Hi, here's the next job. We need a six-rotor drone, a hexacopter with landing gear, for fire crews and inspection teams. They have to get 20 kg of hose, tools or instruments to places no vehicle reaches, and today they carry it. Three crews are waiting, so I want the first units in their hands this season. After that I expect about 40 a year, built to order.

It has to hover for 15 minutes with the full load and cruise at 15 m/s. If one motor dies, it must still come down under control. Keep it under 32 kg ready to fly without load, and under 2.8 m over the blade tips, because it takes off from forest tracks. Someone kneels under it to hook the load on, so keep the blades at least 1.6 m above the ground. Loads are up to 500 mm wide, 700 mm long and 300 mm high. They plug in with a five-pin A-coded M12 connector that gives 12 V at 1.5 A, plus CAN. It travels standing up in a van, in a space 1.25 m square and 2.1 m high. One person should get it ready by hand in five minutes, without tools, and nothing may drop on their fingers. Expect light rain and firm landings on rough ground.

A small machine shop with five people will build it. They have no room for composite lay-up, and we can pay for hard tooling on one kind of part only. Parts and labour should stay under €14,000 a craft.

# The design

**What 20 kg for 15 minutes asks**

I budget 25 kg for the craft without load. With metal tubes and plates my estimate comes nearer 29 kg, so I work the loads at 49 kg. That is 481 N, or 80 N a rotor.

Hover should draw about 6.1 kW. Two 44.4 V packs of 20 Ah hold 1,776 Wh, and 15 minutes takes 1,525 Wh, or 86%. A third pack would add 4.4 kg and break the 32 kg limit.

For a firm landing I take three times the weight: 3 × 481 / 4 = 360 N a leg.

**Rotors that fit a forest track**

The hubs stand 846 mm from the centre and the propellers are 811 mm across. That makes 2.5 m over the tips, with 35 mm between neighbouring discs.

Propellers of 910 mm would fill the 2.8 m limit and save about a tenth of the hover power. They also need longer arms and load the blade roots more, and the roots are already the most strained part. At 700 mm, hover power rises by 811/700 to 7.1 kW, and 15 minutes would empty the packs.

If a motor stops, its opposite idles too. The four that remain are two of each hand, so their torques cancel, and each must lift 120 N. But pitch and yaw then hang on the same two pairs of rotors. So the flight controller is set to give up the heading and let the craft turn as it comes down.

**Torque without a gearbox**

A reduction drive would allow a smaller motor, but it adds six sets of gears to make, grease and keep dry. I choose a bought 90 mm outrunner kit and drive the propeller directly. It gives 0.095 N m an ampere after 2 A of losses: 4.1 N m at its rated 45 A and 6.5 N m at its 70 A peak.

Hover needs about 3.5 N m. With one motor out, the others need 3.5 × 120/80 = 5.3 N m. That is within the peak but above the rating, so the craft must land at once. Peak torque should give about 148 N a rotor, 1.85 times the weight.

In fast flight the propeller rocks its shaft once a turn, by an estimated 12.6 N m. The 12 mm shaft with its 8 mm bore sees 12,600 / 136 mm³ = 93 MPa before the notch effect of its shoulder. It is therefore 42CrMo4. The two 6901 bearings sit 37 mm apart and take 340 N each.

**Blades that fold and still last**

The blades are the one part that gets hard tooling. They are moulded in 40% glass-filled PPS, which stays stiff when damp. Each hand has its own tool.

Each blade turns on a 6 mm shoulder screw between the hub's jaw and a top plate. Two disc springs hold it with about 0.5 N m, and spin pulls it straight. The blade's pull is about 0.08 kg × 0.18 m × 356² = 1.8 kN at 3,400 rpm.

**Folding into a van**

The arms could fold three ways:

- **Up:** the motors would stand above 2.1 m. Thrust would also try to open the joint, so its latch would carry more than 1 kN.
- **Sideways:** laid square to their open direction, the motors end √(217² + 633²) = 669 mm out, which is over 1.3 m across before the pods.
- **Down:** the folded craft is about 1.1 m across.

They fold down. The hinge pin lies about 36 mm under the tube's axis, so thrust presses the collar on the bracket's wall. The lock only has to hold the arm's weight, 11.5 N m / 0.07 m = 164 N, or three times that, 490 N, in a firm landing. At 0.8 N m a captive knurled M5 screw clamps it with about 800 N, but by finger with only half of that. Its 16 mm knob must therefore grow; the size that gives 0.8 N m by hand, and room for it over the collar, which it now clears by only 1 mm, have to be worked out.

Two bronze washers, squeezed by the hinge nut, give about 12.5 N m of friction. Against the arm's 11.5 N m, and with an assumed friction of 0.2, that doesn't surely keep it where it is let go, so it also needs a damper.

The arm tube is drawn aluminium, 44.45 × 0.8 mm. At the collar's mouth peak thrust bends it with 148 N × 0.6 m = 89 N m, or 75 MPa. Carbon tube would be lighter, but plain stock tube serves the price. Spring pins clock each tube, so its thin wall needn't be squeezed hard.

**Tall legs, low load**

The blade height sets the legs. The lowest part of a blade turns about 1.8 m up.

Hung from the body, a load would have to be lifted to chest height. I hang it instead from two 31.75 mm rails near the ground, which someone can reach kneeling. The lower rail leaves 443 mm beneath it. The other is clamped 83 mm higher, so hangers need two lengths.

The battery tray rides on an upper pair of rails, clear of the load. The laser rangefinder leans 14 degrees, so that its spreading beam clears the end of a 700 mm load by about 60 mm; at 12 degrees it would be only about 20 mm.

The struts are 22.2 × 0.9 mm tube. Rails brace them across the craft, but nothing braces them along the skids. There they sway at 4 × 12EI/L³, about 4 N/mm. A truss plate between each pair of sockets roots them. Oval foam sleeves give 23 mm before a tee touches the ground, and the skids are 7075-T6 to spring back.

**Frame, cover and wires**

Two laser-cut plates, 80 mm apart, turn each arm's moment into a push and a pull. An ABS dome keeps rain off the electronics and lets radio through.

Power goes through a distribution board with a fuse for each arm. Each pack carries about 69 A in hover through a plug rated at 110 A. On one pack alone the plug would be overloaded, so that is for landing only. A 12 V regulator feeds the M12 socket under the body.

The leads cross each hinge in a 12 mm conduit. In the tube they lie in three loose turns, which store 3 × 29 = 87 mm, and folding draws out about 70.

**Forty a year from a small shop**

At 40 craft a year, stock tube, laser-cut plate and milled 6061-T6 need no tools of their own. The pods, tray and battery box are printed in PA12, because at 240 pod halves of each hand a mould wouldn't pay. The dome is vacuum-formed over a simple block. Motor kits, speed controllers, packs, radios, bearings and fasteners are bought.

**Order of assembly and service**

1. Brackets, sensors, strut sockets and board go on the lower plate.
2. Struts, skids, tray and rails follow.
3. Each motor and arm is built on the bench, pinned in its bracket and plugged in.
4. The upper plate, avionics, battery and dome close the craft. Propellers go on last.

The battery box slides out once its four plugs and two thumb screws are undone. To take off an arm, the dome comes off, the plugs are pulled, the conduit holder's glue joint is broken, the lock screw and the hinge's nut are undone, the spring pin that keys the hinge pin is driven out, and the hinge pin is drawn.

**Check against the brief**

- **20 kg load:** peak thrust is 888 N against 481 N. Blade-root life is to be tested.
- **15 minutes:** 17 minutes to empty by calculation; to be tested.
- **15 m/s:** missed for now. I estimate the blade roots at about 0.8 of their fatigue strength. A broken root throws a blade, so the roots must be thicker; by how much has to be worked out before the tools are cut. Then it is to be tested.
- **One motor out:** thrust is enough by calculation, but the heading can't be held; to be tested.
- **Under 32 kg:** about 29 kg estimated, without the changes still open; to be weighed with them.
- **Under 2.8 m over the tips:** met, 2.5 m.
- **Blades above 1.6 m:** met, about 1.8 m.
- **Load size:** met on level ground, with 443 mm under the rail and about 524 mm between the closest brackets, and open ends for the 700 mm length. A firm landing leaves about 120 mm under a 300 mm load. With both lower rails 100 mm further down it would be only 20 mm, too little for rough ground; rough ground is to be tested.
- **Payload plug:** met, a five-pin A-coded M12 socket with 12 V at 1.5 A and CAN, though the load's cable has to run up a strut to the body.
- **Van space:** met, about 1.1 m across and 1.88 m high.
- **Five minutes by hand:** no tools needed once the lock knobs are larger, but six locks at 12.5 turns each are slow; to be timed.
- **Nothing drops on fingers:** missed for now. The hinge's friction exceeds the arm's weight by only a tenth; to be tested wet and worn. Each arm needs a damper that slows its fall even without friction; its size and mounts have to be worked out.
- **Light rain, firm landings:** rain is to be tested. Firm landings on rough ground are missed until the struts are braced along the skids, and then to be tested.
- **€14,000:** not costed; parts and labour have to be added up before release. Stock tube, printed housings and a single moulded kind of part serve it.
- **First units this season:** not shown; the blade tools' delivery and the changes still open have to be scheduled.

Two weak spots remain. The arms' twisting mode, estimated at 66 to 89 Hz, lies near the blades' 80 Hz in hover. The tall legs sway along the skids and want level ground. Both get filters in the flight controller, which a flight test has to prove. But filters don't stop an arm from resonating: its tube or joints must be stiffer in twist, by an amount still to be calculated. For rough ground, each side's two struts must also be braced to each other, clear of the folded pods; the braces' place, size and joints have to be worked out.

Empty, the craft has its centre of mass about 1.43 m up, and its skids stand 380 mm to each side. It tips at arctan(380 / 1,430), or about 15 degrees; with the full load hung low, at about 21. Whether that is enough for landings on the crews' ground is to be tested, and may ask for wider skids.

The model that follows doesn't have the thicker blade roots, the arms' dampers and stiffening, the larger lock knobs or the struts' braces yet. All of them must be made before its release.

design.py (build123d, millimetres) builds the pieces and their assembly, and ends with product, the parts list, where each made piece names the folder of its shop programs. Its other words: bodies: what moves as one, the first standing still; joins: how the copies of a body hold; joints: a tree, each at 0 in the pose drawn; after: joints that move first; holds_by: the pair that keeps a setting, or hand, or load; stops: copies that meet at the end of a range; cables: drawn only; order: each copy with the way it comes from, and how far; show: about six seconds of the product at work; carries: the load of its use; yearly: how many are made in a year; spec: the ratings, loads, sizes and flows of such a product; drives: what moves each axis; tools: tool points with their payload; balances: it walks, flies, swims or balances. Part 1 of 4:

FILE: design.py
"""Heavy-lift hexacopter on tall skids: six folding arms, direct-drive rotors with folding blades, 20 kg of payload."""
from math import asin, atan2, cos, degrees, floor, hypot, pi, radians, sin, tan

from build123d import *



def sind(angle):
    return sin(radians(angle))


def cosd(angle):
    return cos(radians(angle))


def tand(angle):
    return tan(radians(angle))


def polar(r, angle):
    return r * cosd(angle), r * sind(angle)


def turned_by(x, y, angle):
    return x * cosd(angle) - y * sind(angle), x * sind(angle) + y * cosd(angle)


# ---------------------------------------------------------------- general
CLEAR = {3: 3.4, 4: 4.5, 5: 5.5}  # clearance holes by thread
CORE = {3: 2.5, 4: 3.3, 5: 4.2, 8: 6.8}  # tap drills by thread
PITCH = {3: 0.5, 4: 0.7, 5: 0.8, 6: 1, 8: 1.25}
LEAD = 0.5  # lead-in chamfers
SLIT = 1.2  # sawn slits of all clamps
GRIP = 0.1  # a clamp's bore over its drawn tube, before it is screwed shut
CROSS_D, CROSS_L, STRUT_PIN_D, STRUT_PIN_L = 4, 50, 3, 28  # spring pins clock and keep each tube without squeezing it
THICK, THIN, UPPER_T, CHEEK_T = 2.28, 1.52, 1.9, 1.21  # sheet gauges
SMALL_R, MID_R, LARGE_R = 3.5, 5, 6.5  # milled inside corners

# ---------------------------------------------------------------- skeleton
ARM_ANGLES = range(0, 360, 60)
FLAT_ANGLES = range(30, 360, 60)
MOTOR_R, MOTOR_Z = 850, 1738  # the middle of a motor's foot
CANT, DIHEDRAL = 2, 10  # motors lean inward, arms rise
WEDGE = DIHEDRAL - CANT
MOUNT_H = 57  # tube axis to motor foot
STOP_X = 188  # the wall that an open arm bears on
ROOT_RUN = MOTOR_R + MOUNT_H * sind(CANT) - STOP_X
ROOT_Z = MOTOR_Z - MOUNT_H * cosd(CANT) - ROOT_RUN * tand(DIHEDRAL)
ARM_SPAN = ROOT_RUN / cosd(DIHEDRAL)  # along the tube, from that wall to the motor's axis
HINGE_X, HINGE_Z, FOLD = 217, 1533, 90  # the arms fold down
LOWER_TOP, PLATE_GAP = 1525, 80
LOWER_Z, UPPER_Z = LOWER_TOP - THICK, LOWER_TOP + PLATE_GAP
UPPER_TOP = UPPER_Z + UPPER_T

# ---------------------------------------------------------------- centre frame
LOWER_APOTHEM, UPPER_APOTHEM = 181, 152
WINDOW_IN, WINDOW_OUT = (62, 14), (112, 30)  # teardrop windows: centre and radius of each end
SPACER_D, SPACER_R, SPACER_TAP = 7.938, 118, 11
FEED_X, FEED_Y, FEED_HOLE = 22, 6, 25  # battery leads through the lower plate
BULLET_D, BULLET_OUT, BULLET_L = 8, 9.5, 12  # their plugs pass the current sensor and the grommet one by one
FEED_D, CORD_GRIP_BORE, CORD_GRIP_DROP, CORD_GRIP_H, CORD_GRIP_L, CORD_JAW_T = 6.5, 6, 4, 10, 35, 6  # the grip squeezes the battery leads
CORD_GRIP_SCREWS, CORD_JAW_SCREW_Y = [(0, 8), (0, -8)], 13
RISER_Y = 94  # grommets for the avionics leads
LIGHTEN_D = 60
SENSOR_SCREW_Y, FINDER_Y, FINDER_SCREW_X, ARMING_Y, PAYLOAD_AT, PAYLOAD_D = 19, 146, 17, -146, (-32, -150), 12
FINDER_WINDOW, FINDER_TILT = (26, 14), 14
FINDER_SEAT, FINDER_SEAT_X, FINDER_SEAT_FLOOR = (62, 18, 8), 27, 3
GEAR_PLATE_L, GEAR_PLATE_W, GEAR_PLATE_TOP, GEAR_PLATE_RIM = 306, 198, 1458, 14
WEB_END, WEB_RIM, WEB_SCREW_EDGE, WEB_TAP = 8, 8, 5, 7.5  # the webs between the strut sockets

# ---------------------------------------------------------------- canopy
CANOPY_Z, CANOPY_H, CANOPY_WALL = 1506, 378, 1.45
DOME = [(208, 0), (203, 100), (199, 154), (193, 194), (183, 234), (166, 274), (139, 314), (111, 340), (70, 364), (0, CANOPY_H)]  # radius, height
CANOPY_APOTHEM, CANOPY_DRAFT, CANOPY_BLEND = 191, 2.7, 50
NOTCH_W, NOTCH_H, NOTCH_R = 56, 108, 3
LUG_N, LUG_T, LUG_W, LUG_H = 170, 38, 24, 30  # glued lugs: out from the centre, along the flat, size

# ---------------------------------------------------------------- arm hinge
BRACKET_W, BRACKET_BACK, BRACKET_WALL, BRACKET_FLANGE = 46, 149, 7, 7
BRACKET_SCREWS = [(x, y) for x in (155, 171) for y in (-17, 17)]
BRACKET_NOTCH_W, BRACKET_BORE = 22, 32
EAR_R, EAR_PLAY, BRIDGE_H, CHIN = HINGE_Z - LOWER_TOP, 0.4, 5, 5  # the chin gives a folded arm's stop its leverage
WALL_TOP = 1609
PIN_D, PIN_HEAD_D, PIN_PLAY, PIN_TAIL, PIN_RELIEF = 6, 10, 0.04, 10.5, (4.6, 2)
KEY_D, KEY_Y, KEY_SLOT = 3, 19, (3.175, 7.5)  # a spring pin through the ear lies in a slot in the head: the pin can slide, but not turn in its nut
# The hinge's nut, at 7 N m, presses the keel between two dry bronze washers with 6.5 kN. Their friction, 12.5 N m at 0.2, holds the arm's 11.5 N m wherever it is let go.
BRAKE_BORE, BRAKE_D, BRAKE_T = 6.1, 15, 1
CONE_BORE, CONE_D, CONE_T, CONE_H, CONE_FREE = 6.4, 14, 1.5, 1.6, 2  # DIN 6796 M6, as fitted and free: it follows the wear
# The lock is a captive knurled screw in a lug on the collar. At 0.8 N m it clamps the collar on the wall with 800 N, five times the pull of the arm's weight; thrust adds to that.
LOCK_D, LOCK_L, LOCK_THREAD, LOCK_WAIST, LOCK_NECK, LOCK_KNOB = 5, 24, 8, 3.8, (10, 4), (16, 5)
LOCK_W, LOCK_FACE, LOCK_KEEP, LOCK_TRAVEL = 35, 22, 4, 10  # its axis over the tube's, its seat, the floor under that, and how far it is backed out
RETAINER_D, RETAINER_T, RETAINER_ROOM = 7.5, 0.8, 8  # a washer on its waist meets that floor
LOCK_INSERT_D, LOCK_INSERT_L, LOCK_INSERT_SINK = 8, 8, 0.8  # a brass thread in the wall, for daily use
ARM_D, ARM_WALL = 44.45, 0.8
RING_D, RING_W = 50, 49  # collar and mount rings, and the width over the flats for their pins
COLLAR_L, COLLAR_FLOOR, COLLAR_BORE = 76, 8, 36
KEEL_W, RIB_W, SPINE = 20, 14, 26  # the ribs that carry hinge and lock, and their height between the lugs
HEEL_R, HEEL_L, HEEL_GAP = 7.5, 14, 0.1
COLLAR_CROSS_U, COLLAR_PINCH = 30, (68, -31.5)
COLLAR_SAW_D, COLLAR_SAW_AT = 50, (63, -45)  # where the slitting saw stops
SIGHT_U, SIGHT_SLOT, SIGHT_DEPTH = 53, (26, 4), 3  # a slot in each flat shows the tube
ARM_L = 710
BUSH_BORE, BUSH_L, BUSH_LIP = 39, 5, 2  # guards the cables at the tube's far end
CONDUIT_D, CONDUIT_W, CONDUIT_END = 12, 8.5, 130  # the leads cross the hinge in a corrugated conduit: its size, its height over the tube's axis, its end in the tube
GUIDE_BORE, GUIDE_FLANGE, HOLDER_WALL, HOLDER_SLOT = 32, (42, 1), 1.5, 10  # the bush that it slides in, and the holder in the bracket

# ---------------------------------------------------------------- motor mount and controller (hidden in the pod)
LEG_U, LEG_T = (-26.5, 37.5), 10  # the two rings along the tube
MOUNT_W, MOUNT_TOP, MOUNT_LUG_W, MOUNT_PINCH_W, MOUNT_LUG_END = 38, 4, 16, -33, -38.5
MOUNT_WINDOW, MOUNT_WINDOW_W, MOUNT_EYE = (28, 16), 36.5, 18
ESC_SIZE, ESC_AT = (72, 20, 36), (-8, -70)
ESC_SCREWS = [(ESC_AT[0] + u, ESC_AT[1]) for u in (-26, 26)]
CARRIER_FOOT_W, CARRIER_FOOT_END, CARRIER_FOOT_L, CARRIER_BEND_R = -121, 24, 22, 2
POD_SCREWS = [(-3, 18), (-33, -18)]  # one for each half of the pod, each in a foot of its own

# ---------------------------------------------------------------- pod
POD_TOP, POD_WALL, POD_EDGE, POD_ROUND, POD_FLOOR_W = -1, 1.2, 4, 3, -124
POD_IN, POD_OUT, POD_HALF = -64, 63, 53
POD_CHIN, POD_THROAT, POD_TAPER = (44, -118), (-42, -95), (28, -132)  # each facet: where it meets the floor, the height at which it starts
POD_PLAN = [(POD_OUT, 27), (45, POD_HALF), (-42, POD_HALF), (POD_IN, 36)]
POD_MOUTH_D, POD_SLOT_W, POD_PAD = 92, 45.5, (4, 9)  # the pads behind its screws: thickness and width
POD_NOTCH, POD_SLIT = (30, 9), (4, -76, -140)
VENT_X, VENT_Z, VENT_W, VENT_H, VENT_GAP = 13, -58, 29, 70, 4  # two fields of slanting slots on each side
VENT_SLOT, VENT_PITCH, VENT_ANGLE = 3.2, 8.6, 62
CAP_T, CAP_W, CAP_TOP, CAP_LOW, CAP_SCREW = 3.5, 68, 3, -62, (29, -30)

# ---------------------------------------------------------------- motor
MOTOR_D, MOTOR_H, BASE_H, BASE_RIM, SPOKE_W = 100, 64, 10, 1.8, 8
MOTOR_SCREWS = [polar(20, a) for a in range(45, 360, 90)]  # four M4 on a 40 circle
COLUMN_D, COLUMN_STEP_D, COLUMN_H, COLUMN_BORE = 30, 33, 48, 21.5
BEARING_BORE, BEARING_D, BEARING_W, BEARING_LOW = 12, 24, 6, 5  # 6901
RACE_D, RACE_GROOVE, RACE_PLAY = 15.8, (14.6, 2.4), 0.04  # the inner ring: its rim, and the bottom and width of its groove
BEARING_SEAT = BEARING_D - 0.01  # K7
JOURNAL_D = BEARING_BORE - 0.01  # g6: unbalance turns with the shaft, so the outer rings are the tight ones and the inner rings slide on
WAVE_BORE, WAVE_D, WAVE_T, WAVE_FREE, WAVE_GAP = 12.2, 15.6, 0.2, 1.5, 1  # preloads both bearings with 22 N, the way that thrust pulls
SHAFT_PRESS, STATOR_PRESS = 0.03, 0.06  # interference of the pressed seats; the stator's carries the torque
STATOR_D, STATOR_Z, STACK, SLOTS, POLES, AIR_GAP = 90, 19, 22, 36, 42, 0.5
STATOR_YOKE, TOOTH_W, SHOE, COIL = (58, 64), 2.6, (6, 1.4), (33, 43, 5.2, 2.5)
YOKE_Z, YOKE_H, YOKE_BORE, YOKE_EDGE = 11, 38, 97, 0.3
SKIRT_BORE, SKIRT_H = 98.4, 7  # the yoke is thinner below the magnets
COVER_Z = YOKE_Z + YOKE_H
COVER_SPIGOT, COVER_TOP, COVER_BOSS_D, COVER_ROOM_D, COVER_LIP_BORE = 4, 1.4, 36, 95, 31
VANES, VANE_T, OUTLETS, OUTLET_W, OUTLET_H = 6, 1.8, 12, 12, 3
RING_GROOVE, BASE_GROOVE_Z, COVER_GROOVE_Z = (1.5, 0.5), 4.5, 56  # turned into both rims: width, depth and heights
SHAFT_SEAT_D, SHAFT_HEAD_D, SHAFT_HEAD_H, SPIGOT_D, SPIGOT_H, SHAFT_BORE, SHAFT_TAP = 15, 18, 2, 12, 4, 8, 12  # forward flight bends the shaft to and fro at its shoulder, once a turn

# ---------------------------------------------------------------- propeller
HUB_SCREWS, HUB_TAP = [polar(13, a) for a in range(45, 360, 90)], 9  # four M4 on a 26 circle
PIVOT_R, PIVOT_D, JAW_T, JAW_GAP, STEM_H = 38, 6, 4, 12, 29
HUB_END_R, HUB_HALF, STEM_L, STEM_W, STEM_R = 11, 17, 50, 28, 12
BLOCK_HALF, BLOCK_W, BLOCK_R, HUB_PLATE_EDGE = 24, 28, 4, 1
HUB_POCKETS = [(0, 18), (-16.5, 13), (16.5, 13)]  # lightening holes in the stem: place and size
JAW_Z = MOTOR_H + STEM_H + JAW_T
WASHER_BORE, WASHER_D, WASHER_T, PIVOT_SPACER_T = 6.1, 18, 0.5, 2
DISC_D, DISC_BORE, DISC_T, DISC_FREE = 15, 6.2, 0.5, 1
DISC_GAP = 1.4  # two discs in series press with 250 N, which gives each pivot 0.5 N m of friction; the gap may stray 0.3 either way
ROOT_T = JAW_GAP - 2 * WASHER_T - DISC_GAP
BLADE_Z = JAW_Z + WASHER_T + ROOT_T / 2
SHANK_HALF, SHANK_T, EYE_D, BLADE_EDGE = 12, 4.5, 16, 1
EYE_BUSH_D, EYE_BUSH_L, EYE_BORE = 8, 8, 8.05  # a bronze bush is bonded into the eye
BLADE_PITCH = 380  # one helix from root to tip: steeper outer sections would stall and overload the motor
BLADE_RISE, BLADE_CONE = 6, 1.5  # the leading edge is raised, so that spin takes most of the thrust's bending off the root


def wing_section(x, front, back, thick, camber):
    z = BLADE_RISE + x * tand(BLADE_CONE)
    return x, front, z, back, z - (front - back) * BLADE_PITCH / (2 * pi * (PIVOT_R + x)), thick, camber


# Blade sections: distance from the pivot, leading edge (y, z), trailing edge (y, z), thickness, camber
BLADE_ROOT = [(-12, 4, 0, -4, 0, 3.2, 0), (-10, 7, 0, -7, 0, 4, 0), (-7, 10, 0, -10, 0, 4.4, 0), (-3, 11.7, 0, -11.7, 0, SHANK_T, 0),
              *((x, SHANK_HALF, 0, -SHANK_HALF, 0, SHANK_T, 0) for x in (2, 8, 14))]
BLADE_WING = [wing_section(*row) for row in ((70, 16, -51, 4.8, 4), (130, 16, -44, 4.3, 4), (190, 15, -37, 3.7, 3), (250, 14, -31, 3.1, 3), (310, 13, -25, 2.5, 2), (367, 12, -20, 2, 1))]
BLADE_FLARE = [BLADE_ROOT[-1], (28, 13, 2, -17, -4, 4.6, 1), (42, 14, 4, -26, -11, 4.7, 2), (56, 15, 6, -38, -20, 4.8, 3), BLADE_WING[0]]
# A flat tongue as thick as the eye takes the blade's bending into it, and tapers out in the flare.
TONGUE_W, TONGUE_DRAFT = 14.6, 0.2
TONGUE = list(zip([*BLADE_ROOT[-3:], *BLADE_FLARE[1:3]], (ROOT_T, ROOT_T, 9, 6, 2)))  # its thickness at each section
RECESS_X, RECESS_L, RECESS_W, RECESS_WEB = 6.8, 50, 9, 4.2  # a solid tongue would mould with voids, so a recess in each side leaves two ribs
RECESS_R, RECESS_BLEND, RECESS_DRAFT = 2, 1.5, 3
# A folded blade's shank meets the rounded corner of the hub's block.
BLOCK_CORNER = (PIVOT_R - BLOCK_HALF + BLOCK_R, BLOCK_W / 2 - BLOCK_R)
BLADE_FOLD = floor(180 - degrees(atan2(BLOCK_CORNER[1], BLOCK_CORNER[0]) + asin((SHANK_HALF + BLOCK_R) / hypot(*BLOCK_CORNER))))

# ---------------------------------------------------------------- landing gear
SKID_X, SKID_Z, SKID_L, SKID_D, SKID_WALL = 380, 40, 886, 28.575, 1
SLEEVE_W, SLEEVE_L, SLEEVE_Y = 44, 170, 275
STRUT_Y, STRUT_D, STRUT_WALL, SPLAY, TOP_SPLAY, KNEE_Z, KNEE_R, STRUT_TOP_Z = 79, 22.225, 0.9, 6, 19, 1262, 120, 1494
TEE_HALF, TEE_L, TEE_H, TEE_RING_W, TEE_LUG_W, TEE_LUG_END = 17, 44, 64, 7, 12, -27
TEE_SEAT, TEE_WINDOW, TEE_POST = 20, (25, 55), (4.5, 6)
TEE_PINCH_X, TEE_TOP_PINCH = -22.5, (16.5, 59.5)  # the rings' lugs point inward, which leaves the sleeves their whole stroke
SOCKET_R, SOCKET_DEPTH, SOCKET_CAP, SOCKET_WEB, SOCKET_LUG, SOCKET_PINCH, SOCKET_DRAIN = 14.5, 32, 4, 12, 27, (22.5, -15), 16
SOCKET_SCREW_X, SOCKET_X, SOCKET_FLANGE = (124, 141), (110, 150), 8
RAIL_D, RAIL_WALL, RAIL_END = 31.75, 0.8, 48
UPPER_RAIL_Z, LOWER_RAIL_Z = 1127, (459, 542)  # the payload rail on the +y side is clamped lower than the other
CHEEK_GAP = 37  # between the two plates of a rail bracket
CHEEK = [(-65, -57, 2), (-57, -57, 2), (-15, 34, 4), (-24, 120, 4), (-37, 120, 4), (-65, 38, 4)]
CLAMP_S, CLAMP_T, CLAMP_D, CLAMP_REACH, CLAMP_BAR, CLAMP_NECK = (45, 108), 8, 28, 22, 8, 13
RAIL_CLAMP_X, RAIL_CLAMP_T, RAIL_CLAMP_H, RAIL_BOLT_Z = -58, 8, 49, 20.5


def strut_x(z):
    return SKID_X - (min(z, KNEE_Z) - SKID_Z) * tand(SPLAY) - max(z - KNEE_Z, 0) * tand(TOP_SPLAY)


UPPER_RAIL_L, LOWER_RAIL_L = (2 * round(strut_x(z) - RAIL_END) for z in (UPPER_RAIL_Z, min(LOWER_RAIL_Z)))
CHEEK_BOLTS = [*(turned_by(-CLAMP_REACH, s, SPLAY) for s in CLAMP_S), (RAIL_CLAMP_X, RAIL_BOLT_Z), (RAIL_CLAMP_X, -RAIL_BOLT_Z)]

# ---------------------------------------------------------------- battery
BOX_W, BOX_L, BOX_Z, BOX_H, BOX_WALL, LID_T = 154, 248, 1180, 215, 1.4, 2
TRAY_HALF, TRAY_FLOOR, TRAY_WALL, TRAY_EDGE, TRAY_LOW, TRAY_PLAY = 112, 3, 1.6, 12, -32, 0.5
TRAY_LEG_T, TRAY_LEG_W, TRAY_BOLT_DROP, TRAY_GUSSET = 18, 42, 23, (12, 2.4)
TRAY_LEG_X = TRAY_HALF - TRAY_LEG_T / 2
TRAY_END, TRAY_LIP, TRAY_FLARE = 3, 2.5, (6, 25)  # a wall stops the box, a lip keeps it, and the entry is flared
THUMB_Y, THUMB_HOLE = 112, 6.5
LID_RIB = (1.7, 12)
STRAP_Y, STRAP_W, STRAP_T, STRAP_RISE, STRAP_CAP = 116, 22, 2, 28, (16, 4)  # screwed through the lid into the box
AIR_SLOT, AIR_PITCH, FLOOR_SLOTS, LID_SLOTS = 4, 9, (13, 82, 18), (13, 34)  # cooling slots: how many, where, how long
LID_SCREWS = [(x, y) for x in (-71, 71) for y in (-118, 118)]
PACK, PACK_X = (69, 204, 172), 36.7  # foam on both sides of each pack takes its tolerance and swelling
PAD, PAD_Y, PAD_SQUEEZE, SIDE_PAD_Z = (PACK[0] - 3, 50, 6), 45, 1.5, 110
PACK_Z = BOX_WALL + PAD[2] - PAD_SQUEEZE
QS8, DATA, FLANGE_T, FLANGE_H, PLUG_H = (28, 14, 14), (9, 9, 14), 3, 22, 22  # each pack's power and data socket
OUTLETS_X = [(45, QS8, 38), (15, DATA, 14)]  # they drop into slots in the far end of the box, and the lid keeps them: place, body, flange
OUTLET_Y, OUTLET_Z, OUTLET_PLAY = BOX_L / 2 - BOX_WALL - FLANGE_T, BOX_H - FLANGE_H / 2 - 0.1, 0.3

# ---------------------------------------------------------------- electronics (under the canopy)
BOARD_APOTHEM, BOARD_CORNER, BOARD_T, BOARD_POST_H = 80, 86, 2, 25
BOARD_Z = LOWER_TOP + BOARD_POST_H
BOARD_POSTS = [polar(79, a) for a in FLAT_ANGLES]
XT90_R, XT90_PITCH, XT90_PIN, XT90 = 62, 10.9, 3.8, (27, 21, 10.5)  # XT90PW sockets
PLUG_L, PLUG_GRIP = 18, 0.02
HEADERS = {"A": (0, -62), "B": (0, 62), "payload": (-47, -15.45)}  # the board's two 5 V outlets and its 12 V one
DAMPER_SPOTS = [(x, y) for x in (-56, 56) for y in (-32, 32)]
# The deck and its load weigh 0.18 kg. On four hollow balls of 0.6 N/mm it swings at 18 Hz, under the rotors' 30 to 57 Hz and the blades' 60 to 113.
DECK, DAMPER_D, DAMPER_H, DAMPER_WALL, DAMPER_NECK, DAMPER_LIP = (134, 118, THIN), 17, 13, 0.8, 8, (12, 1.8)
DECK_Z = UPPER_TOP + DAMPER_H
DECK_TOP = DECK_Z + DECK[2]
PILOT, PILOT_SCREWS = (94, 44, 16), [(x, y) for x in (-38, 38) for y in (-15, 15)]
RADIO, RADIO_AT, RADIO_SCREW_X = (32, 26, 13), [(0, -44), (0, 44)], 9
MAST_ANGLE, MAST_PITCH, GNSS_D, GNSS_H, GNSS_FLOOR = 30, 44, 60, 16, 4  # two posts on the frame fix the compass's heading
MASTS = [polar(SPACER_R + s * MAST_PITCH / 2, MAST_ANGLE) for s in (-1, 1)]

LOW, HIGH = (Align.CENTER, Align.CENTER, Align.MIN), (Align.CENTER, Align.CENTER, Align.MAX)
X, Y, Z = Vector(1, 0, 0), Vector(0, 1, 0), Vector(0, 0, 1)


# ================================================================ modelling helpers
def outline(*corners):
    """A polygon as a sketch; a corner (x, y, r) is rounded."""
    with BuildSketch() as sketch:
        Polygon(*[c[:2] for c in corners], align=None)
        for x, y, r in [c for c in corners if len(c) == 3]:
            fillet(sketch.vertices().sort_by_distance((x, y, 0))[0], r)
    return sketch.sketch


def mirrored(*corners):
    """The corners, and then their images across the first axis."""
    return [*corners, *[(x, -y, *r) for x, y, *r in corners[::-1]]]


def revolved(*points):
    """A turned body about z, from (diameter, z) points."""
    with BuildPart() as body:
        with BuildSketch(Plane.XZ):
            Polygon(*[(d / 2, z) for d, z in points], align=None)
        revolve(axis=Axis.Z)
    return body.part


def hole(at, along, d, depth, lead=0):
    """Sinks a hole into the piece that is being built, with a lead-in at its mouth."""
    with Locations(Plane(at, z_dir=along)):
        Cylinder(d / 2, depth, align=LOW, mode=Mode.SUBTRACT)
        if lead:
            Cone(d / 2 + lead, d / 2, lead, align=LOW, mode=Mode.SUBTRACT)


def blind_thread(at, along, d, depth):
    hole(at, along, d, depth)
    hole(at, along, CORE[d], depth + 3 * PITCH[d])


def pinch_hole(at, along, d, width):
    """Across a slit lug: clear on the head's side, tapped beyond the slit."""
    start = Vector(at) - along * (width / 2)
    hole(start, along, CLEAR[d], width / 2)
    hole(start, along, d, width)


def block(xs, ys, zs, mode=Mode.ADD):
    with Locations(tuple(sum(span) / 2 for span in (xs, ys, zs))):
        Box(*[abs(span[1] - span[0]) for span in (xs, ys, zs)], mode=mode)


def about(width, middle=0):
    return middle - width / 2, middle + width / 2


def corners_on(sketch, radius, half):
    """The corners in which a rib of that half width meets a circle."""
    return [v for v in sketch.vertices() if abs(hypot(v.X, v.Y) - radius) < 0.01 and abs(abs(v.X) - half) < 0.01]


def tube(d, wall, length):
    """Along x, about its middle."""
    with BuildPart() as piece:
        with BuildSketch(Plane.YZ):
            Circle(d / 2)
            Circle(d / 2 - wall, mode=Mode.SUBTRACT)
        extrude(amount=length / 2, both=True)
    return piece.part


# ================================================================ centre frame
def teardrops():
    (x0, r0), (x1, r1) = WINDOW_IN, WINDOW_OUT
    flank = 90 + degrees(asin((r1 - r0) / (x1 - x0)))
    with BuildSketch() as drop:
        Polygon(*mirrored((x0 + r0 * cosd(flank), r0 * sind(flank)), (x1 + r1 * cosd(flank), r1 * sind(flank))), align=None)
        for x, r in (WINDOW_IN, WINDOW_OUT):
            with Locations((x, 0)):
                Circle(r)
    with BuildSketch() as six:
        with PolarLocations(0, len(ARM_ANGLES)):
            add(drop.sketch)
    return six.sketch


def frame_holes():
    """What both centre plates share: the screws of the hinge brackets and of the spacers."""
    return [*(turned_by(x, y, a) for a in ARM_ANGLES for x, y in BRACKET_SCREWS), *(polar(SPACER_R, a) for a in FLAT_ANGLES)]


SOCKET_SCREWS = [(s * x, y) for s in (1, -1) for y in (STRUT_Y, -STRUT_Y) for x in SOCKET_SCREW_X]
LUG_SCREWS = [turned_by(LUG_N, LUG_T, a) for a in FLAT_ANGLES]
SENSOR_SCREWS = [(-FEED_X, y) for y in (-SENSOR_SCREW_Y, SENSOR_SCREW_Y)]
FINDER_SCREWS = [(x, FINDER_Y) for x in (-FINDER_SEAT_X, FINDER_SEAT_X)]
FINDER_HOLES = [(x, 0) for x in (-FINDER_SCREW_X, FINDER_SCREW_X)]
ON_FINDER_SEAT = Pos(0, 0, FINDER_SEAT[2]) * Rot(FINDER_TILT, 0, 0)


def make_lower_plate():
    with BuildPart() as plate:
        with BuildSketch() as face:
            RegularPolygon(LOWER_APOTHEM, 6, major_radius=False)
            RegularPolygon(STOP_X, 6, major_radius=False, rotation=30, mode=Mode.INTERSECT)
            fillet(face.vertices(), 10)
            add(teardrops(), mode=Mode.SUBTRACT)
            for d, spots in ((CLEAR[4], [*frame_holes(), *SOCKET_SCREWS, *LUG_SCREWS]), (CLEAR[3], [*BOARD_POSTS, *SENSOR_SCREWS, *FINDER_SCREWS, *CORD_GRIP_SCREWS]),
                             (FEED_HOLE, [(-FEED_X, 0), (FEED_X, 0)]), (PANEL_PUSH_BUTTON_BARREL + 0.2, [(0, ARMING_Y)]), (PAYLOAD_D + 0.2, [PAYLOAD_AT])):
                with Locations(*spots):
                    Circle(d / 2, mode=Mode.SUBTRACT)
            with Locations((0, FINDER_Y + FINDER_SEAT[2] * tand(FINDER_TILT))):
                SlotOverall(*FINDER_WINDOW, mode=Mode.SUBTRACT)
        extrude(amount=THICK)
    return plate.part


def make_upper_plate():
    tip = WALL_BACK - 0.5
    with BuildPart() as plate:
        with BuildSketch() as face:
            RegularPolygon(UPPER_APOTHEM, 6, major_radius=False)
            with PolarLocations(tip - 25, len(ARM_ANGLES)):
                Rectangle(50, BRACKET_W + 4)
            fillet(face.vertices(), 5)
            add(teardrops(), mode=Mode.SUBTRACT)
            Circle(LIGHTEN_D / 2, mode=Mode.SUBTRACT)
            with Locations((0, RISER_Y), (0, -RISER_Y)):
                Circle(FEED_HOLE / 2, mode=Mode.SUBTRACT)
            with Locations(*frame_holes(), *MASTS):
                Circle(CLEAR[4] / 2, mode=Mode.SUBTRACT)
            with Locations(*DAMPER_SPOTS):
                Circle(DAMPER_NECK / 2, mode=Mode.SUBTRACT)
        extrude(amount=UPPER_T)
    return plate.part


def make_gear_plate():
    """Ties the four strut sockets together under the body."""
    inner = SOCKET_X[0] - GEAR_PLATE_RIM
    with BuildPart() as plate:
        with BuildSketch():
            RectangleRounded(GEAR_PLATE_L, GEAR_PLATE_W, 3)
            RectangleRounded(2 * inner, GEAR_PLATE_W - 2 * GEAR_PLATE_RIM, 20, mode=Mode.SUBTRACT)
            with GridLocations(SOCKET_X[0] + GEAR_PLATE_L / 2 - GEAR_PLATE_RIM, 0, 2, 1):
                RectangleRounded(GEAR_PLATE_L / 2 - GEAR_PLATE_RIM - SOCKET_X[0], 2 * (STRUT_Y - GEAR_PLATE_RIM), 10, mode=Mode.SUBTRACT)
            with Locations(*SOCKET_SCREWS):
                Circle(CLEAR[4] / 2, mode=Mode.SUBTRACT)
        extrude(amount=THIN)
    return plate.part


WEB_H, WEB_Z = LOWER_Z - GEAR_PLATE_TOP, (LOWER_Z + GEAR_PLATE_TOP) / 2
WEB_SCREW_Z = about(WEB_H - 2 * WEB_SCREW_EDGE)


def make_gear_web():
    """A truss between the two sockets of one side: it turns their moments along the skid into a push and a pull on the frame."""
    end, rise, brace = STRUT_Y - WEB_RIM, WEB_H / 2 - WEB_RIM, 1.8 * WEB_RIM
    with BuildPart() as web:
        with BuildSketch():
            RectangleRounded(2 * (STRUT_Y + WEB_END), WEB_H - 0.6, 2)
            add(outline((brace - end, -rise, 2), (end - brace, -rise, 2), (0, rise - 4, 2)), mode=Mode.SUBTRACT)
            for s in (1, -1):
                add(outline(*[(s * brace / 2, rise, 2), (s * end, 4 - rise, 2), (s * end, rise, 2)][::s]), mode=Mode.SUBTRACT)
            with Locations(*[(y, z) for y in about(2 * STRUT_Y) for z in WEB_SCREW_Z]):
                Circle(CLEAR[4] / 2, mode=Mode.SUBTRACT)
        extrude(amount=THIN)
    return web.part


def make_rangefinder_seat():
    """A wedge on the lower plate."""
    length, width, height = FINDER_SEAT
    down = Vector(0, sind(FINDER_TILT), -cosd(FINDER_TILT))
    with BuildPart() as wedge:
        with BuildSketch():
            RectangleRounded(length, width, 3)
        extrude(amount=2 * height)
        split(bisect_by=Plane(ON_FINDER_SEAT), keep=Keep.BOTTOM)
        with BuildSketch(Plane(ON_FINDER_SEAT)):
            SlotOverall(FINDER_WINDOW[0] - 2, FINDER_WINDOW[1] - 3)
        extrude(amount=-2 * height, mode=Mode.SUBTRACT)
        for x, y in FINDER_HOLES:
            top = Vector(x, 0, height)
            hole(top, down, CLEAR[3], 2 * height)
            hole(top + down * FINDER_SEAT_FLOOR, down, 6.5, 2 * height)
        for x in about(2 * FINDER_SEAT_X):
            hole((x, 0, 0), Z, 4, 2 * height)
    return wedge.part


def make_spacer():
    with BuildPart() as spacer:
        Cylinder(SPACER_D / 2, PLATE_GAP, align=LOW)
        chamfer(spacer.edges().filter_by(GeomType.CIRCLE), LEAD)
        blind_thread((0, 0, 0), Z, 4, SPACER_TAP)
        blind_thread((0, 0, PLATE_GAP), -Z, 4, SPACER_TAP)
    return spacer.part


CORD_GRIP_Z = -CORD_GRIP_DROP - CORD_GRIP_H / 2


def lead_grooves():
    for x, y in FEEDS:
        hole((x, y, 0), -Z, CORD_GRIP_BORE, CORD_GRIP_DROP + CORD_GRIP_H)


def make_cord_grip():
    """Hangs under the lower plate, and keeps a pull at the battery plugs off the board."""
    with BuildPart() as grip:
        block(about(2 * FEED_X), about(CORD_GRIP_L), about(CORD_GRIP_H, CORD_GRIP_Z))
        block(about(10), about(CORD_GRIP_L - 8), (-CORD_GRIP_DROP, 0))
        lead_grooves()
        for x, y in CORD_GRIP_SCREWS:
            hole((x, y, 0), -Z, 4, 8)
        for s in (1, -1):
            block((s * 7, s * (FEED_X - 6)), about(2 * CORD_JAW_SCREW_Y - 9), about(CORD_GRIP_H, CORD_GRIP_Z), Mode.SUBTRACT)
            for y in about(2 * CORD_JAW_SCREW_Y):
                hole((s * FEED_X, y, CORD_GRIP_Z), -s * X, 4, 8)
    return grip.part


def make_cord_grip_jaw():
    with BuildPart() as jaw:
        block((FEED_X, FEED_X + CORD_JAW_T), about(CORD_GRIP_L), about(CORD_GRIP_H, CORD_GRIP_Z))
        lead_grooves()
        for y in about(2 * CORD_JAW_SCREW_Y):
            hole((FEED_X, y, CORD_GRIP_Z), X, CLEAR[3], CORD_JAW_T)
    return jaw.part


def dome(inset=0.0, skirt=0.0):
    """The canopy's outer body, or the room inside it: a dome that blends into six drafted flats. skirt draws it on below the rim."""
    with BuildLine() as skin:
        Spline(*DOME, tangents=((-tand(CANOPY_DRAFT), 1), (-1, 0)))
    curve = skin.edges()[0]
    points = [curve @ (k / 24) + (curve % (k / 24)).rotate(Axis.Z, 90) * inset for k in range(25)]
    points[0] = Vector(DOME[0][0] - inset, 0)
    foot = Vector(points[0].X + skirt * tand(CANOPY_DRAFT), -skirt)
    with BuildPart() as body:
        with BuildSketch(Plane.XZ):
            with BuildLine():
                Spline(foot, *points[1:], tangents=((-tand(CANOPY_DRAFT), 1), (-1, 0)))
                Polyline(points[-1], (0, -skirt), foot)
            make_face()
        revolve(axis=Axis.Z)
        for z in (-skirt - 1, CANOPY_H + 1):
            with BuildSketch(Plane.XY.offset(z)):
                RegularPolygon(CANOPY_APOTHEM - inset - z * tand(CANOPY_DRAFT), 6, major_radius=False)
        loft(ruled=True, mode=Mode.INTERSECT)
        flats = [face for face in body.faces() if face.geom_type != GeomType.REVOLUTION and face.center().Z > 0]
        fillet([edge for face in flats for edge in face.edges() if edge.center().Z > 0], CANOPY_BLEND - inset)
    return body.part


def make_canopy():
    """Of plastic, which lets the radio signals through."""
    outer, room = dome(), dome(CANOPY_WALL, 2)
    with BuildPart() as canopy:
        add(outer)
        add(room, mode=Mode.SUBTRACT)
        for angle in ARM_ANGLES:
            with BuildSketch(Rot(0, 0, angle) * Plane.YZ.offset(STOP_X - 20).location):
                RectangleRounded(NOTCH_W, 2 * NOTCH_H, NOTCH_R)
            extrude(amount=60, mode=Mode.SUBTRACT)
    return canopy.part


def make_canopy_lug():
    """About its screw; the tall face is glued to the canopy's flat."""
    def wall(z):
        return CANOPY_APOTHEM - CANOPY_WALL - (LOWER_TOP + z - CANOPY_Z) * tand(CANOPY_DRAFT) - LUG_N - 0.05

    with BuildPart() as lug:
        with BuildSketch(Plane.XZ):
            add(outline((-6, 0), (wall(0), 0), (wall(LUG_H), LUG_H), (wall(LUG_H) - 2.5, LUG_H), (wall(12) - 4, 12, 3), (-6, 12, 2)))
        extrude(amount=LUG_W / 2, both=True)
        hole((0, 0, 0), Z, 5, 12)
    return lug.part


# ================================================================ arm
WALL_BACK, EAR_END = STOP_X - BRACKET_WALL, HINGE_X + EAR_R
FORK_Y, BRIDGE_END = (-KEEL_W / 2 - BRAKE_T, KEEL_W / 2 + BRAKE_T + EAR_PLAY), HINGE_X - HEEL_R - HEEL_GAP
LOCK_Z, LOCK_WAY = ROOT_Z + LOCK_W / cosd(DIHEDRAL), Vector(-cosd(DIHEDRAL), 0, -sind(DIHEDRAL))


def bracket_side():
    ear_top, ear_low = turned_by(0, EAR_R, DIHEDRAL), polar(EAR_R, -60)
    ear_root = HINGE_Z + ear_top[1] - (HINGE_X + ear_top[0] - STOP_X) * tand(DIHEDRAL)
    low, high = LOWER_TOP + BRACKET_FLANGE, UPPER_Z - BRACKET_FLANGE
    with BuildSketch() as side:
        add(outline((BRACKET_BACK, LOWER_TOP), (STOP_X + 2, LOWER_TOP, LARGE_R), (BRIDGE_END, LOWER_TOP - CHIN), (HINGE_X + ear_low[0], HINGE_Z + ear_low[1]),
                    (HINGE_X + ear_top[0], HINGE_Z + ear_top[1]), (STOP_X, ear_root, LARGE_R),
                    (STOP_X, WALL_TOP), (WALL_BACK, WALL_TOP), (WALL_BACK, UPPER_Z), (BRACKET_BACK, UPPER_Z),
                    (BRACKET_BACK, high), (WALL_BACK, high, LARGE_R), (WALL_BACK, low, LARGE_R), (BRACKET_BACK, low)))
        with Locations((HINGE_X, HINGE_Z)):
            Circle(EAR_R)
    return side.sketch


def make_hinge_bracket():
    """In the body's frame. Thrust and the lock screw press the collar on its wall; the pin's head slides in one ear, and presses the keel on the other."""
    with BuildPart() as bracket:
        with BuildSketch(Plane.XZ):
            add(bracket_side())
        extrude(amount=BRACKET_W / 2, both=True)
        with BuildSketch(Plane.XY.offset(LOWER_TOP)):  # both flanges are forked
            with Locations((BRACKET_BACK, 0)):
                RectangleRounded(2 * (WALL_BACK - LARGE_R - BRACKET_BACK), BRACKET_NOTCH_W, MID_R)
        extrude(amount=PLATE_GAP, mode=Mode.SUBTRACT)
        with BuildSketch(Plane.YZ.offset(STOP_X)):  # room for the collar's keel, over the bridge that stops a folded arm
            with Locations((sum(FORK_Y) / 2, LOWER_TOP + BRIDGE_H)):
                RectangleRounded(FORK_Y[1] - FORK_Y[0], 30, MID_R, align=(Align.CENTER, Align.MIN))
        extrude(amount=EAR_END + 5 - STOP_X, mode=Mode.SUBTRACT)
        block((BRIDGE_END, EAR_END + 5), FORK_Y, (LOWER_TOP - CHIN, LOWER_TOP + 20), Mode.SUBTRACT)
        hole((STOP_X, 0, ROOT_Z), -X, BRACKET_BORE, BRACKET_WALL, LEAD)
        hole((HINGE_X, BRACKET_W / 2, HINGE_Z), -Y, PIN_HEAD_D, BRACKET_W / 2, LEAD)
        hole((HINGE_X, 0, HINGE_Z), -Y, PIN_D, BRACKET_W / 2)
        hole((HINGE_X, KEY_Y, LOWER_TOP - CHIN), Z, KEY_D, CHIN + 2 * EAR_R + 1)
        hole(Vector(STOP_X, 0, LOCK_Z) - LOCK_WAY, LOCK_WAY, LOCK_INSERT_D, BRACKET_WALL + LARGE_R + 3)
        for x, y in BRACKET_SCREWS:
            hole((x, y, LOWER_TOP), Z, 4, BRACKET_FLANGE)
            hole((x, y, UPPER_Z), -Z, 4, BRACKET_FLANGE)
    return bracket.part


def on_collar(x, z):
    """A place in the body's frame as (along the tube, above its axis)."""
    return turned_by(x - STOP_X, z - ROOT_Z, -DIHEDRAL)


def collar_section():
    with BuildSketch() as section:
        Circle(RING_D / 2)
        Rectangle(RING_W, RING_D, mode=Mode.INTERSECT)
        Rectangle(KEEL_W, 48, align=(Align.CENTER, Align.MAX))
        Rectangle(RIB_W, LOCK_W + RIB_W, align=(Align.CENTER, Align.MIN))
        fillet(corners_on(section, RING_D / 2, KEEL_W / 2) + corners_on(section, RING_D / 2, RIB_W / 2), LARGE_R)
    return section.sketch


def collar_side():
    """The end face stands plumb and the heel lies level; the lock's lug stands square to the tube."""
    heel_z, lug_u, top = HINGE_Z - HEEL_R, 2 * COLLAR_PINCH[0] - COLLAR_L, LOCK_W + RIB_W / 2
    heel_in, heel_out = on_collar(HINGE_X - HEEL_R, heel_z), on_collar(HINGE_X + HEEL_L, heel_z)
    return outline((top * tand(DIHEDRAL), top), (LOCK_FACE, top, 1.5), (LOCK_FACE, SPINE, SMALL_R), (COLLAR_L, SPINE),
                   (COLLAR_L, COLLAR_PINCH[1] - 6), (lug_u, COLLAR_PINCH[1] - 6, 3), (lug_u, -SPINE, LARGE_R), (heel_out[0] + 3, -SPINE, LARGE_R), heel_out,
                   (*heel_in, HEEL_R), (heel_in[0] - (SPINE + heel_in[1]) * tand(DIHEDRAL), -SPINE, LARGE_R), (1, -SPINE), ((LARGE_R - SPINE) * tand(DIHEDRAL), LARGE_R - SPINE))


COLLAR_PIN = on_collar(HINGE_X, HINGE_Z)


def make_arm_collar():
    """x runs along the tube from the bracket's wall."""
    with BuildPart() as collar:
        with BuildSketch(Plane.YZ):
            add(collar_section())
        extrude(amount=COLLAR_L, both=True)
        with BuildSketch(Plane.XZ):
            add(collar_side())
        extrude(amount=RING_W, both=True, mode=Mode.INTERSECT)
        hole((COLLAR_L, 0, 0), -X, ARM_D + GRIP, COLLAR_L - COLLAR_FLOOR, LEAD)
        hole((COLLAR_L, 0, 0), -X, COLLAR_BORE, 2 * COLLAR_L)
        hole((COLLAR_PIN[0], KEEL_W / 2, COLLAR_PIN[1]), -Y, PIN_D, KEEL_W)
        hole((COLLAR_CROSS_U, RING_W / 2, 0), -Y, CROSS_D, RING_W)
        hole((0, 0, LOCK_W), X, CLEAR[LOCK_D], LOCK_FACE)
        hole((0, 0, LOCK_W), X, RETAINER_ROOM, LOCK_FACE - LOCK_KEEP)
        pinch_hole((COLLAR_PINCH[0], 0, COLLAR_PINCH[1]), -Y, 4, KEEL_W)
        for side in (1, -1):
            with BuildSketch(Plane.XZ.offset(side * RING_W / 2)):
                with Locations((SIGHT_U, 0)):
                    SlotOverall(*SIGHT_SLOT)
            extrude(amount=-side * SIGHT_DEPTH, mode=Mode.SUBTRACT)
        with BuildSketch(Plane.XZ):
            with Locations((COLLAR_SAW_AT[0] + 20, COLLAR_SAW_AT[1])):
                SlotCenterToCenter(40, COLLAR_SAW_D)
        extrude(amount=SLIT / 2, both=True, mode=Mode.SUBTRACT)
    return collar.part


PIN_SHANK, PIN_HEAD, PIN_HEAD_H = PIN_D - PIN_PLAY, PIN_HEAD_D - PIN_PLAY, BRACKET_W / 2 + FORK_Y[0] + 1
PIN_GRIP = BRACKET_W / 2 - FORK_Y[0]
PIN_END, PIN_GROOVE = -PIN_GRIP - PIN_TAIL, about(PIN_RELIEF[1], -PIN_GRIP)


def make_hinge_pin():
    """About the face of its head."""
    with BuildPart() as pin:
        add(revolved((0, PIN_HEAD_H), (PIN_HEAD - 2 * LEAD, PIN_HEAD_H), (PIN_HEAD, PIN_HEAD_H - LEAD), (PIN_HEAD, 0), (PIN_SHANK, 0),
                     (PIN_SHANK, PIN_GROOVE[1]), (PIN_RELIEF[0], PIN_GROOVE[1]), (PIN_RELIEF[0], PIN_GROOVE[0]), (PIN_D, PIN_GROOVE[0]),
                     (PIN_D, PIN_END + LEAD), (PIN_D - 2 * LEAD, PIN_END), (0, PIN_END)))
        block(about(PIN_HEAD_D), about(KEY_SLOT[0]), (PIN_HEAD_H - KEY_SLOT[1], PIN_HEAD_H), Mode.SUBTRACT)
    return pin.part


def make_conduit_guide():
    """Lines the collar's cable bore out to the stop face, with rounded ends; x runs along the tube."""
    flange, thick = GUIDE_FLANGE
    with BuildPart() as guide:
        with BuildSketch(Plane.YZ.offset(COLLAR_FLOOR)):
            Circle(COLLAR_BORE / 2 - 0.1)
        extrude(amount=-2 * COLLAR_FLOOR)
        with BuildSketch(Plane.YZ.offset(COLLAR_FLOOR)):
            Circle(flange / 2)
        extrude(amount=thick)
        split(bisect_by=Plane((0.4, 0, 0), z_dir=(cosd(DIHEDRAL), 0, -sind(DIHEDRAL))))
        hole((-COLLAR_FLOOR, 0, 0), X, GUIDE_BORE, 3 * COLLAR_FLOOR)
        bore = guide.faces().filter_by(GeomType.CYLINDER).sort_by(lambda face: face.radius)[0]
        fillet([edge for edge in bore.edges() if edge.is_closed], 1.1)
    return guide.part


def make_conduit_holder():
    """About the back of the bracket's wall. Its slot snaps over the conduit and a rib sits in a corrugation, so that folding pulls on no plug."""
    cup, length = BRACKET_BORE - 0.2, BRACKET_WALL - 1
    with BuildPart() as holder:
        add(revolved((0, -HOLDER_WALL), (cup + 4, -HOLDER_WALL), (cup + 4, 0), (cup, 0), (cup, length - LEAD), (cup - 2 * LEAD, length), (cup - 2 * HOLDER_WALL, length), (cup - 2 * HOLDER_WALL, 0), (0, 0)))
        with Locations((0, CONDUIT_W - 0.5, 0)):
            Cylinder(CONDUIT_D / 2 + HOLDER_WALL, length, align=LOW)
        hole((0, CONDUIT_W, -HOLDER_WALL), Z, CONDUIT_D - 1, length)
        hole((0, CONDUIT_W, length), -Z, CONDUIT_D, length + 0.5, LEAD)
        block(about(HOLDER_SLOT), (CONDUIT_W, cup), (-HOLDER_WALL, length), Mode.SUBTRACT)
    return holder.part


ARM_MIDDLE = COLLAR_FLOOR + ARM_L / 2

ARM_HOLES = (COLLAR_CROSS_U - ARM_MIDDLE, ARM_SPAN + LEG_U[0] - ARM_MIDDLE)


def make_arm_tube():
    with BuildPart() as arm:
        add(tube(ARM_D, ARM_WALL, ARM_L))
        for x in ARM_HOLES:
            hole((x, ARM_D, 0), -Y, CROSS_D, 2 * ARM_D)
    return arm.part


def make_tube_bush():
    """About the tube's end."""
    spigot = ARM_D - 2 * ARM_WALL - 0.2
    with BuildPart() as bush:
        add(revolved((BUSH_BORE, -BUSH_L), (spigot - 2 * LEAD, -BUSH_L), (spigot, LEAD - BUSH_L), (spigot, 0), (ARM_D - 0.4, 0), (ARM_D - 0.4, BUSH_LIP), (BUSH_BORE, BUSH_LIP)))
        fillet(bush.edges().group_by(Axis.Z)[-1].sort_by(SortBy.LENGTH)[0], 1.5)
    return bush.part


def on_mount(x, y, z):
    """A place in the motor's frame, in the frame of the tube under it."""
    u, w = turned_by(x, z + MOUNT_H, -WEDGE)
    return Vector(u, y, w)


MOUNT_UP = Vector(sind(WEDGE), 0, cosd(WEDGE))
MOUNT_U = (LEG_U[0] - LEG_T / 2, LEG_U[1] + LEG_T / 2)


def mount_section():
    with BuildSketch() as section:
        Circle(RING_D / 2)
        Rectangle(RING_W, RING_D, mode=Mode.INTERSECT)
        Rectangle(MOUNT_LUG_W, -MOUNT_LUG_END, align=(Align.CENTER, Align.MAX))
        Rectangle(MOUNT_W, MOUNT_H + 6, align=(Align.CENTER, Align.MIN))
        fillet(corners_on(section, RING_D / 2, MOUNT_LUG_W / 2) + corners_on(section, RING_D / 2, MOUNT_W / 2), LARGE_R)
        with Locations((0, MOUNT_WINDOW_W)):
            RectangleRounded(*MOUNT_WINDOW, LARGE_R, mode=Mode.SUBTRACT)
    return section.sketch


def mount_side():
    def roof(u, below=0):
        return u, (MOUNT_H - below - u * sind(WEDGE)) / cosd(WEDGE)

    (u0, u1), low = MOUNT_U, MOUNT_LUG_END - 1
    return outline((u0, low), (u0 + LEG_T, low), (*roof(u0 + LEG_T, MOUNT_TOP), LARGE_R), (*roof(u1 - LEG_T, MOUNT_TOP), LARGE_R), (u1 - LEG_T, low), (u1, low), roof(u1), roof(u0))


def make_motor_mount():
    """A bridge on two slit rings; x runs along the tube."""
    with BuildPart() as mount:
        with BuildSketch(Plane.YZ):
            add(mount_section())
        extrude(amount=60, both=True)
        with BuildSketch(Plane.XZ):
            add(mount_side())
        extrude(amount=RING_W, both=True, mode=Mode.INTERSECT)
        hole((MOUNT_U[0], 0, 0), X, ARM_D + GRIP, MOUNT_U[1] - MOUNT_U[0], LEAD)
        hole((LEG_U[0], RING_W / 2, 0), -Y, CROSS_D, RING_W)
        for u in LEG_U:
            pinch_hole((u, 0, MOUNT_PINCH_W), -Y, 4, MOUNT_LUG_W)
        block(MOUNT_U, about(SLIT), (MOUNT_LUG_END, 0), Mode.SUBTRACT)
        hole(on_mount(0, 0, 0), -MOUNT_UP, MOUNT_EYE, MOUNT_TOP)
        for x, y in MOTOR_SCREWS:
            hole(on_mount(x, y, 0), -MOUNT_UP, CLEAR[4], MOUNT_TOP)
    return mount.part


CARRIER_Y = MOUNT_LUG_W / 2
CARRIER_BEND_W = CARRIER_FOOT_W + THIN + CARRIER_BEND_R
CLINCH_D = 4.2


def carrier_face():
    """The upright part of the controller plate, down to the bends of its two feet."""
    top, (u0, u1), (w0, w1) = MOUNT_PINCH_W + 4.3, about(ESC_SIZE[0], ESC_AT[0]), about(ESC_SIZE[2], ESC_AT[1])
    (f2, f3), (f0, f1) = (about(CARRIER_FOOT_L, u) for u, y in POD_SCREWS)
    with BuildSketch() as face:
        add(outline((LEG_U[0] - 6, top, 3), (LEG_U[1] + 5, top, 3), (LEG_U[1] + 5, top - 9, 3), (u1, w1, 5), (u1, w0, 5), (f3, CARRIER_BEND_W + 10, 5), (f3, CARRIER_BEND_W),
                    (f2, CARRIER_BEND_W), (f2, CARRIER_BEND_W + 6, 3), (f1, CARRIER_BEND_W + 6, 3), (f1, CARRIER_BEND_W), (f0, CARRIER_BEND_W), (u0, w1, 5)))
        with Locations(*[(u, MOUNT_PINCH_W) for u in LEG_U]):
            Circle(CLEAR[4] / 2, mode=Mode.SUBTRACT)
        with Locations(*ESC_SCREWS):
            Circle(CLEAR[3] / 2, mode=Mode.SUBTRACT)
        with Locations((4, -42), ((f0 + f3) / 2, -98)):
            SlotOverall(38, 13, mode=Mode.SUBTRACT)
    return face.sketch


def foot_heel(y):
    """Where the bend ends, for the foot on that side."""
    return CARRIER_Y + THIN + CARRIER_BEND_R if y > 0 else CARRIER_Y - CARRIER_BEND_R


def make_controller_plate():
    """Carries and cools the speed controller; the halves of the pod hang on its feet."""
    with BuildPart() as plate:
        with BuildSketch(Plane.XZ.offset(-CARRIER_Y)):
            add(carrier_face())
        extrude(amount=-THIN)
        for u, y in POD_SCREWS:
            side, toe, back = (1, Align.MIN, Align.MAX) if y > 0 else (-1, Align.MAX, Align.MIN)
            with BuildSketch(Plane.YZ.offset(u)):
                with Locations((foot_heel(y), CARRIER_BEND_W)):
                    Circle(CARRIER_BEND_R + THIN)
                    Circle(CARRIER_BEND_R, mode=Mode.SUBTRACT)
                    Rectangle(10, 10, align=(back, Align.MAX), mode=Mode.INTERSECT)
                with Locations((foot_heel(y), CARRIER_FOOT_W)):
                    Rectangle(CARRIER_FOOT_END - side * foot_heel(y), THIN, align=(toe, Align.MIN))
            extrude(amount=CARRIER_FOOT_L / 2, both=True)
            hole((u, y, CARRIER_FOOT_W), Z, CLINCH_D, THIN)
    return plate.part


# ================================================================ pod
TUBE_IN_POD = Pos(0, 0, -MOUNT_H) * Rot(0, -WEDGE, 0)


def pod_body(inset=0.0):
    """The +y half. Faceted: what three outlines, seen from the side, the end and above, have in common."""
    def on_floor(x):
        return x, (POD_FLOOR_W + x * sind(WEDGE)) / cosd(WEDGE) - MOUNT_H

    keel = on_floor(POD_THROAT[0])[1] - 1
    side = [(POD_IN, POD_TOP), (POD_IN, POD_THROAT[1]), on_floor(POD_THROAT[0]), on_floor(POD_CHIN[0]), (POD_OUT, POD_CHIN[1]), (POD_OUT, POD_TOP)]
    end = [(y, z) for z, y in mirrored((POD_TOP + 5, POD_HALF), (POD_TAPER[1], POD_HALF), (keel, POD_TAPER[0]))]
    with BuildPart() as body:
        for plane, corners in ((Plane.XZ, side), (Plane.YZ, end), (Plane.XY, mirrored(*POD_PLAN))):
            with BuildSketch(plane):
                Polygon(*corners, align=None)
                if inset:
                    offset(amount=-inset, kind=Kind.INTERSECTION)
            if corners is side:
                extrude(amount=-POD_HALF - 1)
            else:
                extrude(amount=200, both=True, mode=Mode.INTERSECT)
        chamfer([edge for edge in body.faces().sort_by(Axis.Z)[-1].edges() if edge.center().Y > 1], POD_EDGE - 0.6 * inset)
        fillet([edge for edge in body.edges() if edge.center().Y > 1], POD_ROUND - inset)
    return body.part


def vent_slots():
    """Two fields that lean toward each other; the three middle slots of each are bridged once."""
    with BuildSketch() as field:
        for k in range(-3, 4):
            with Locations(Location((k * VENT_PITCH, 0), VENT_ANGLE)):
                with Locations((-k * VENT_PITCH * cosd(VENT_ANGLE) / 2 + (5 if k % 2 else -5), 0)):
                    with GridLocations(64, 0, 2, 1):
                        Rectangle(60, VENT_SLOT)
        RectangleRounded(VENT_W, VENT_H, 11, mode=Mode.INTERSECT)
    slots = Sketch([f for f in field.faces() if f.area > 18]).moved(Pos(-(VENT_W + VENT_GAP) / 2, 0))
    with BuildSketch() as both:
        add(slots)
        mirror(about=Plane.YZ)
    return both.sketch


def pod_shell(u):
    """The +y half in the motor's frame; its floor screw stands at u."""
    outer, room, vents, (thick, wide) = pod_body(), pod_body(POD_WALL), vent_slots(), POD_PAD
    with BuildPart() as pads:
        with BuildSketch(Plane.XZ.offset(wide / 2 - CAP_SCREW[0])):
            with Locations((POD_IN, CAP_SCREW[1])):
                Rectangle(2 * thick, wide)
        extrude(amount=-20)
        with BuildSketch(TUBE_IN_POD * Plane.XZ.offset(wide + 1 - CARRIER_FOOT_END).location):
            with Locations((u, CARRIER_FOOT_W)):
                Rectangle(wide, 10, align=(Align.CENTER, Align.MAX))
        extrude(amount=-20)
    with BuildPart() as pod:
        add(outer)
        add(room - pads.part, mode=Mode.SUBTRACT)
        hole((0, 0, 0), -Z, POD_MOUTH_D, 6)
        hole(TUBE_IN_POD.position, (-cosd(WEDGE), 0, -sind(WEDGE)), POD_SLOT_W, 90)
        block((POD_MOUTH_D / 2 - 5, POD_OUT), about(POD_NOTCH[0]), (POD_TOP - POD_NOTCH[1], 0), Mode.SUBTRACT)
        block((POD_CHIN[0], POD_OUT), about(POD_SLIT[0]), POD_SLIT[1:], Mode.SUBTRACT)
        with BuildSketch(Plane.XZ):
            with Locations((VENT_X, VENT_Z)):
                add(vents)
        extrude(amount=-POD_HALF, mode=Mode.SUBTRACT)
    return pod.part


def pod_holes(u, y):
    """For the floor screw and the cap's insert: place, direction and size."""
    screw = (TUBE_IN_POD * Pos(u, y, POD_FLOOR_W)).position
    return [(screw, (TUBE_IN_POD * Pos(u, y, POD_FLOOR_W + 1)).position - screw, CLEAR[3]), (Vector(POD_IN, CAP_SCREW[0] * y / abs(y), CAP_SCREW[1]), X, 4)]


def pod_half(u, y):
    shell = pod_shell(u)
    with BuildPart() as half:
        add(shell)
        if y < 0:
            mirror(about=Plane.XZ, mode=Mode.REPLACE)
        for at, along, d in pod_holes(u, y):
            hole(at, along, d, POD_PAD[0] + 1)
    return half.part


def make_pod_left():
    return pod_half(*POD_SCREWS[0])


def make_pod_right():
    return pod_half(*POD_SCREWS[1])


def make_pod_cap():
    """Ties the two halves together above the tube."""
    with BuildPart() as cap:
        with BuildSketch(Plane.YZ.offset(POD_IN)):
            add(outline(*[(y, z, 3) for z, y in mirrored((CAP_TOP, POD_SLOT_W / 2 + 2), (CAP_TOP - 14, CAP_W / 2), (CAP_LOW, CAP_W / 2))]))
        extrude(amount=-CAP_T)
        block((POD_IN, -MOTOR_D / 2 - 1), about(POD_SLOT_W), (POD_TOP, CAP_TOP))
        hole(TUBE_IN_POD.position, (-cosd(WEDGE), 0, -sind(WEDGE)), POD_SLOT_W, 90)
        for s in (1, -1):
            hole((POD_IN, s * CAP_SCREW[0], CAP_SCREW[1]), -X, CLEAR[3], CAP_T)
    return cap.part


# ================================================================ motor
def sectors(inner, outer, count, web, r, start=0.0):
    """The rooms between the spokes of a wheel."""
    with BuildSketch() as rooms:
        Circle(outer / 2)
        Circle(inner / 2, mode=Mode.SUBTRACT)
        with PolarLocations(outer / 4, count, start):
            Rectangle(outer / 2 + 2, web, mode=Mode.SUBTRACT)
        fillet(rooms.vertices().filter_by(lambda v: any(abs(abs(turned_by(v.X, v.Y, -start - k * 360 / count)[1]) - web / 2) < 0.01 for k in range(count))), r)
    return rooms.sketch


COLUMN_SEAT_D, UPPER_BEARING_Z = COLUMN_D + STATOR_PRESS, COLUMN_H - BEARING_W
BASE_OUTSIDE = [(MOTOR_D - 2 * LEAD, 0), (MOTOR_D, LEAD), (MOTOR_D, BASE_H), (COLUMN_STEP_D, BASE_H), (COLUMN_STEP_D, STATOR_Z), (COLUMN_SEAT_D, STATOR_Z),
                (COLUMN_SEAT_D, COLUMN_H - LEAD), (COLUMN_SEAT_D - 2 * LEAD, COLUMN_H)]
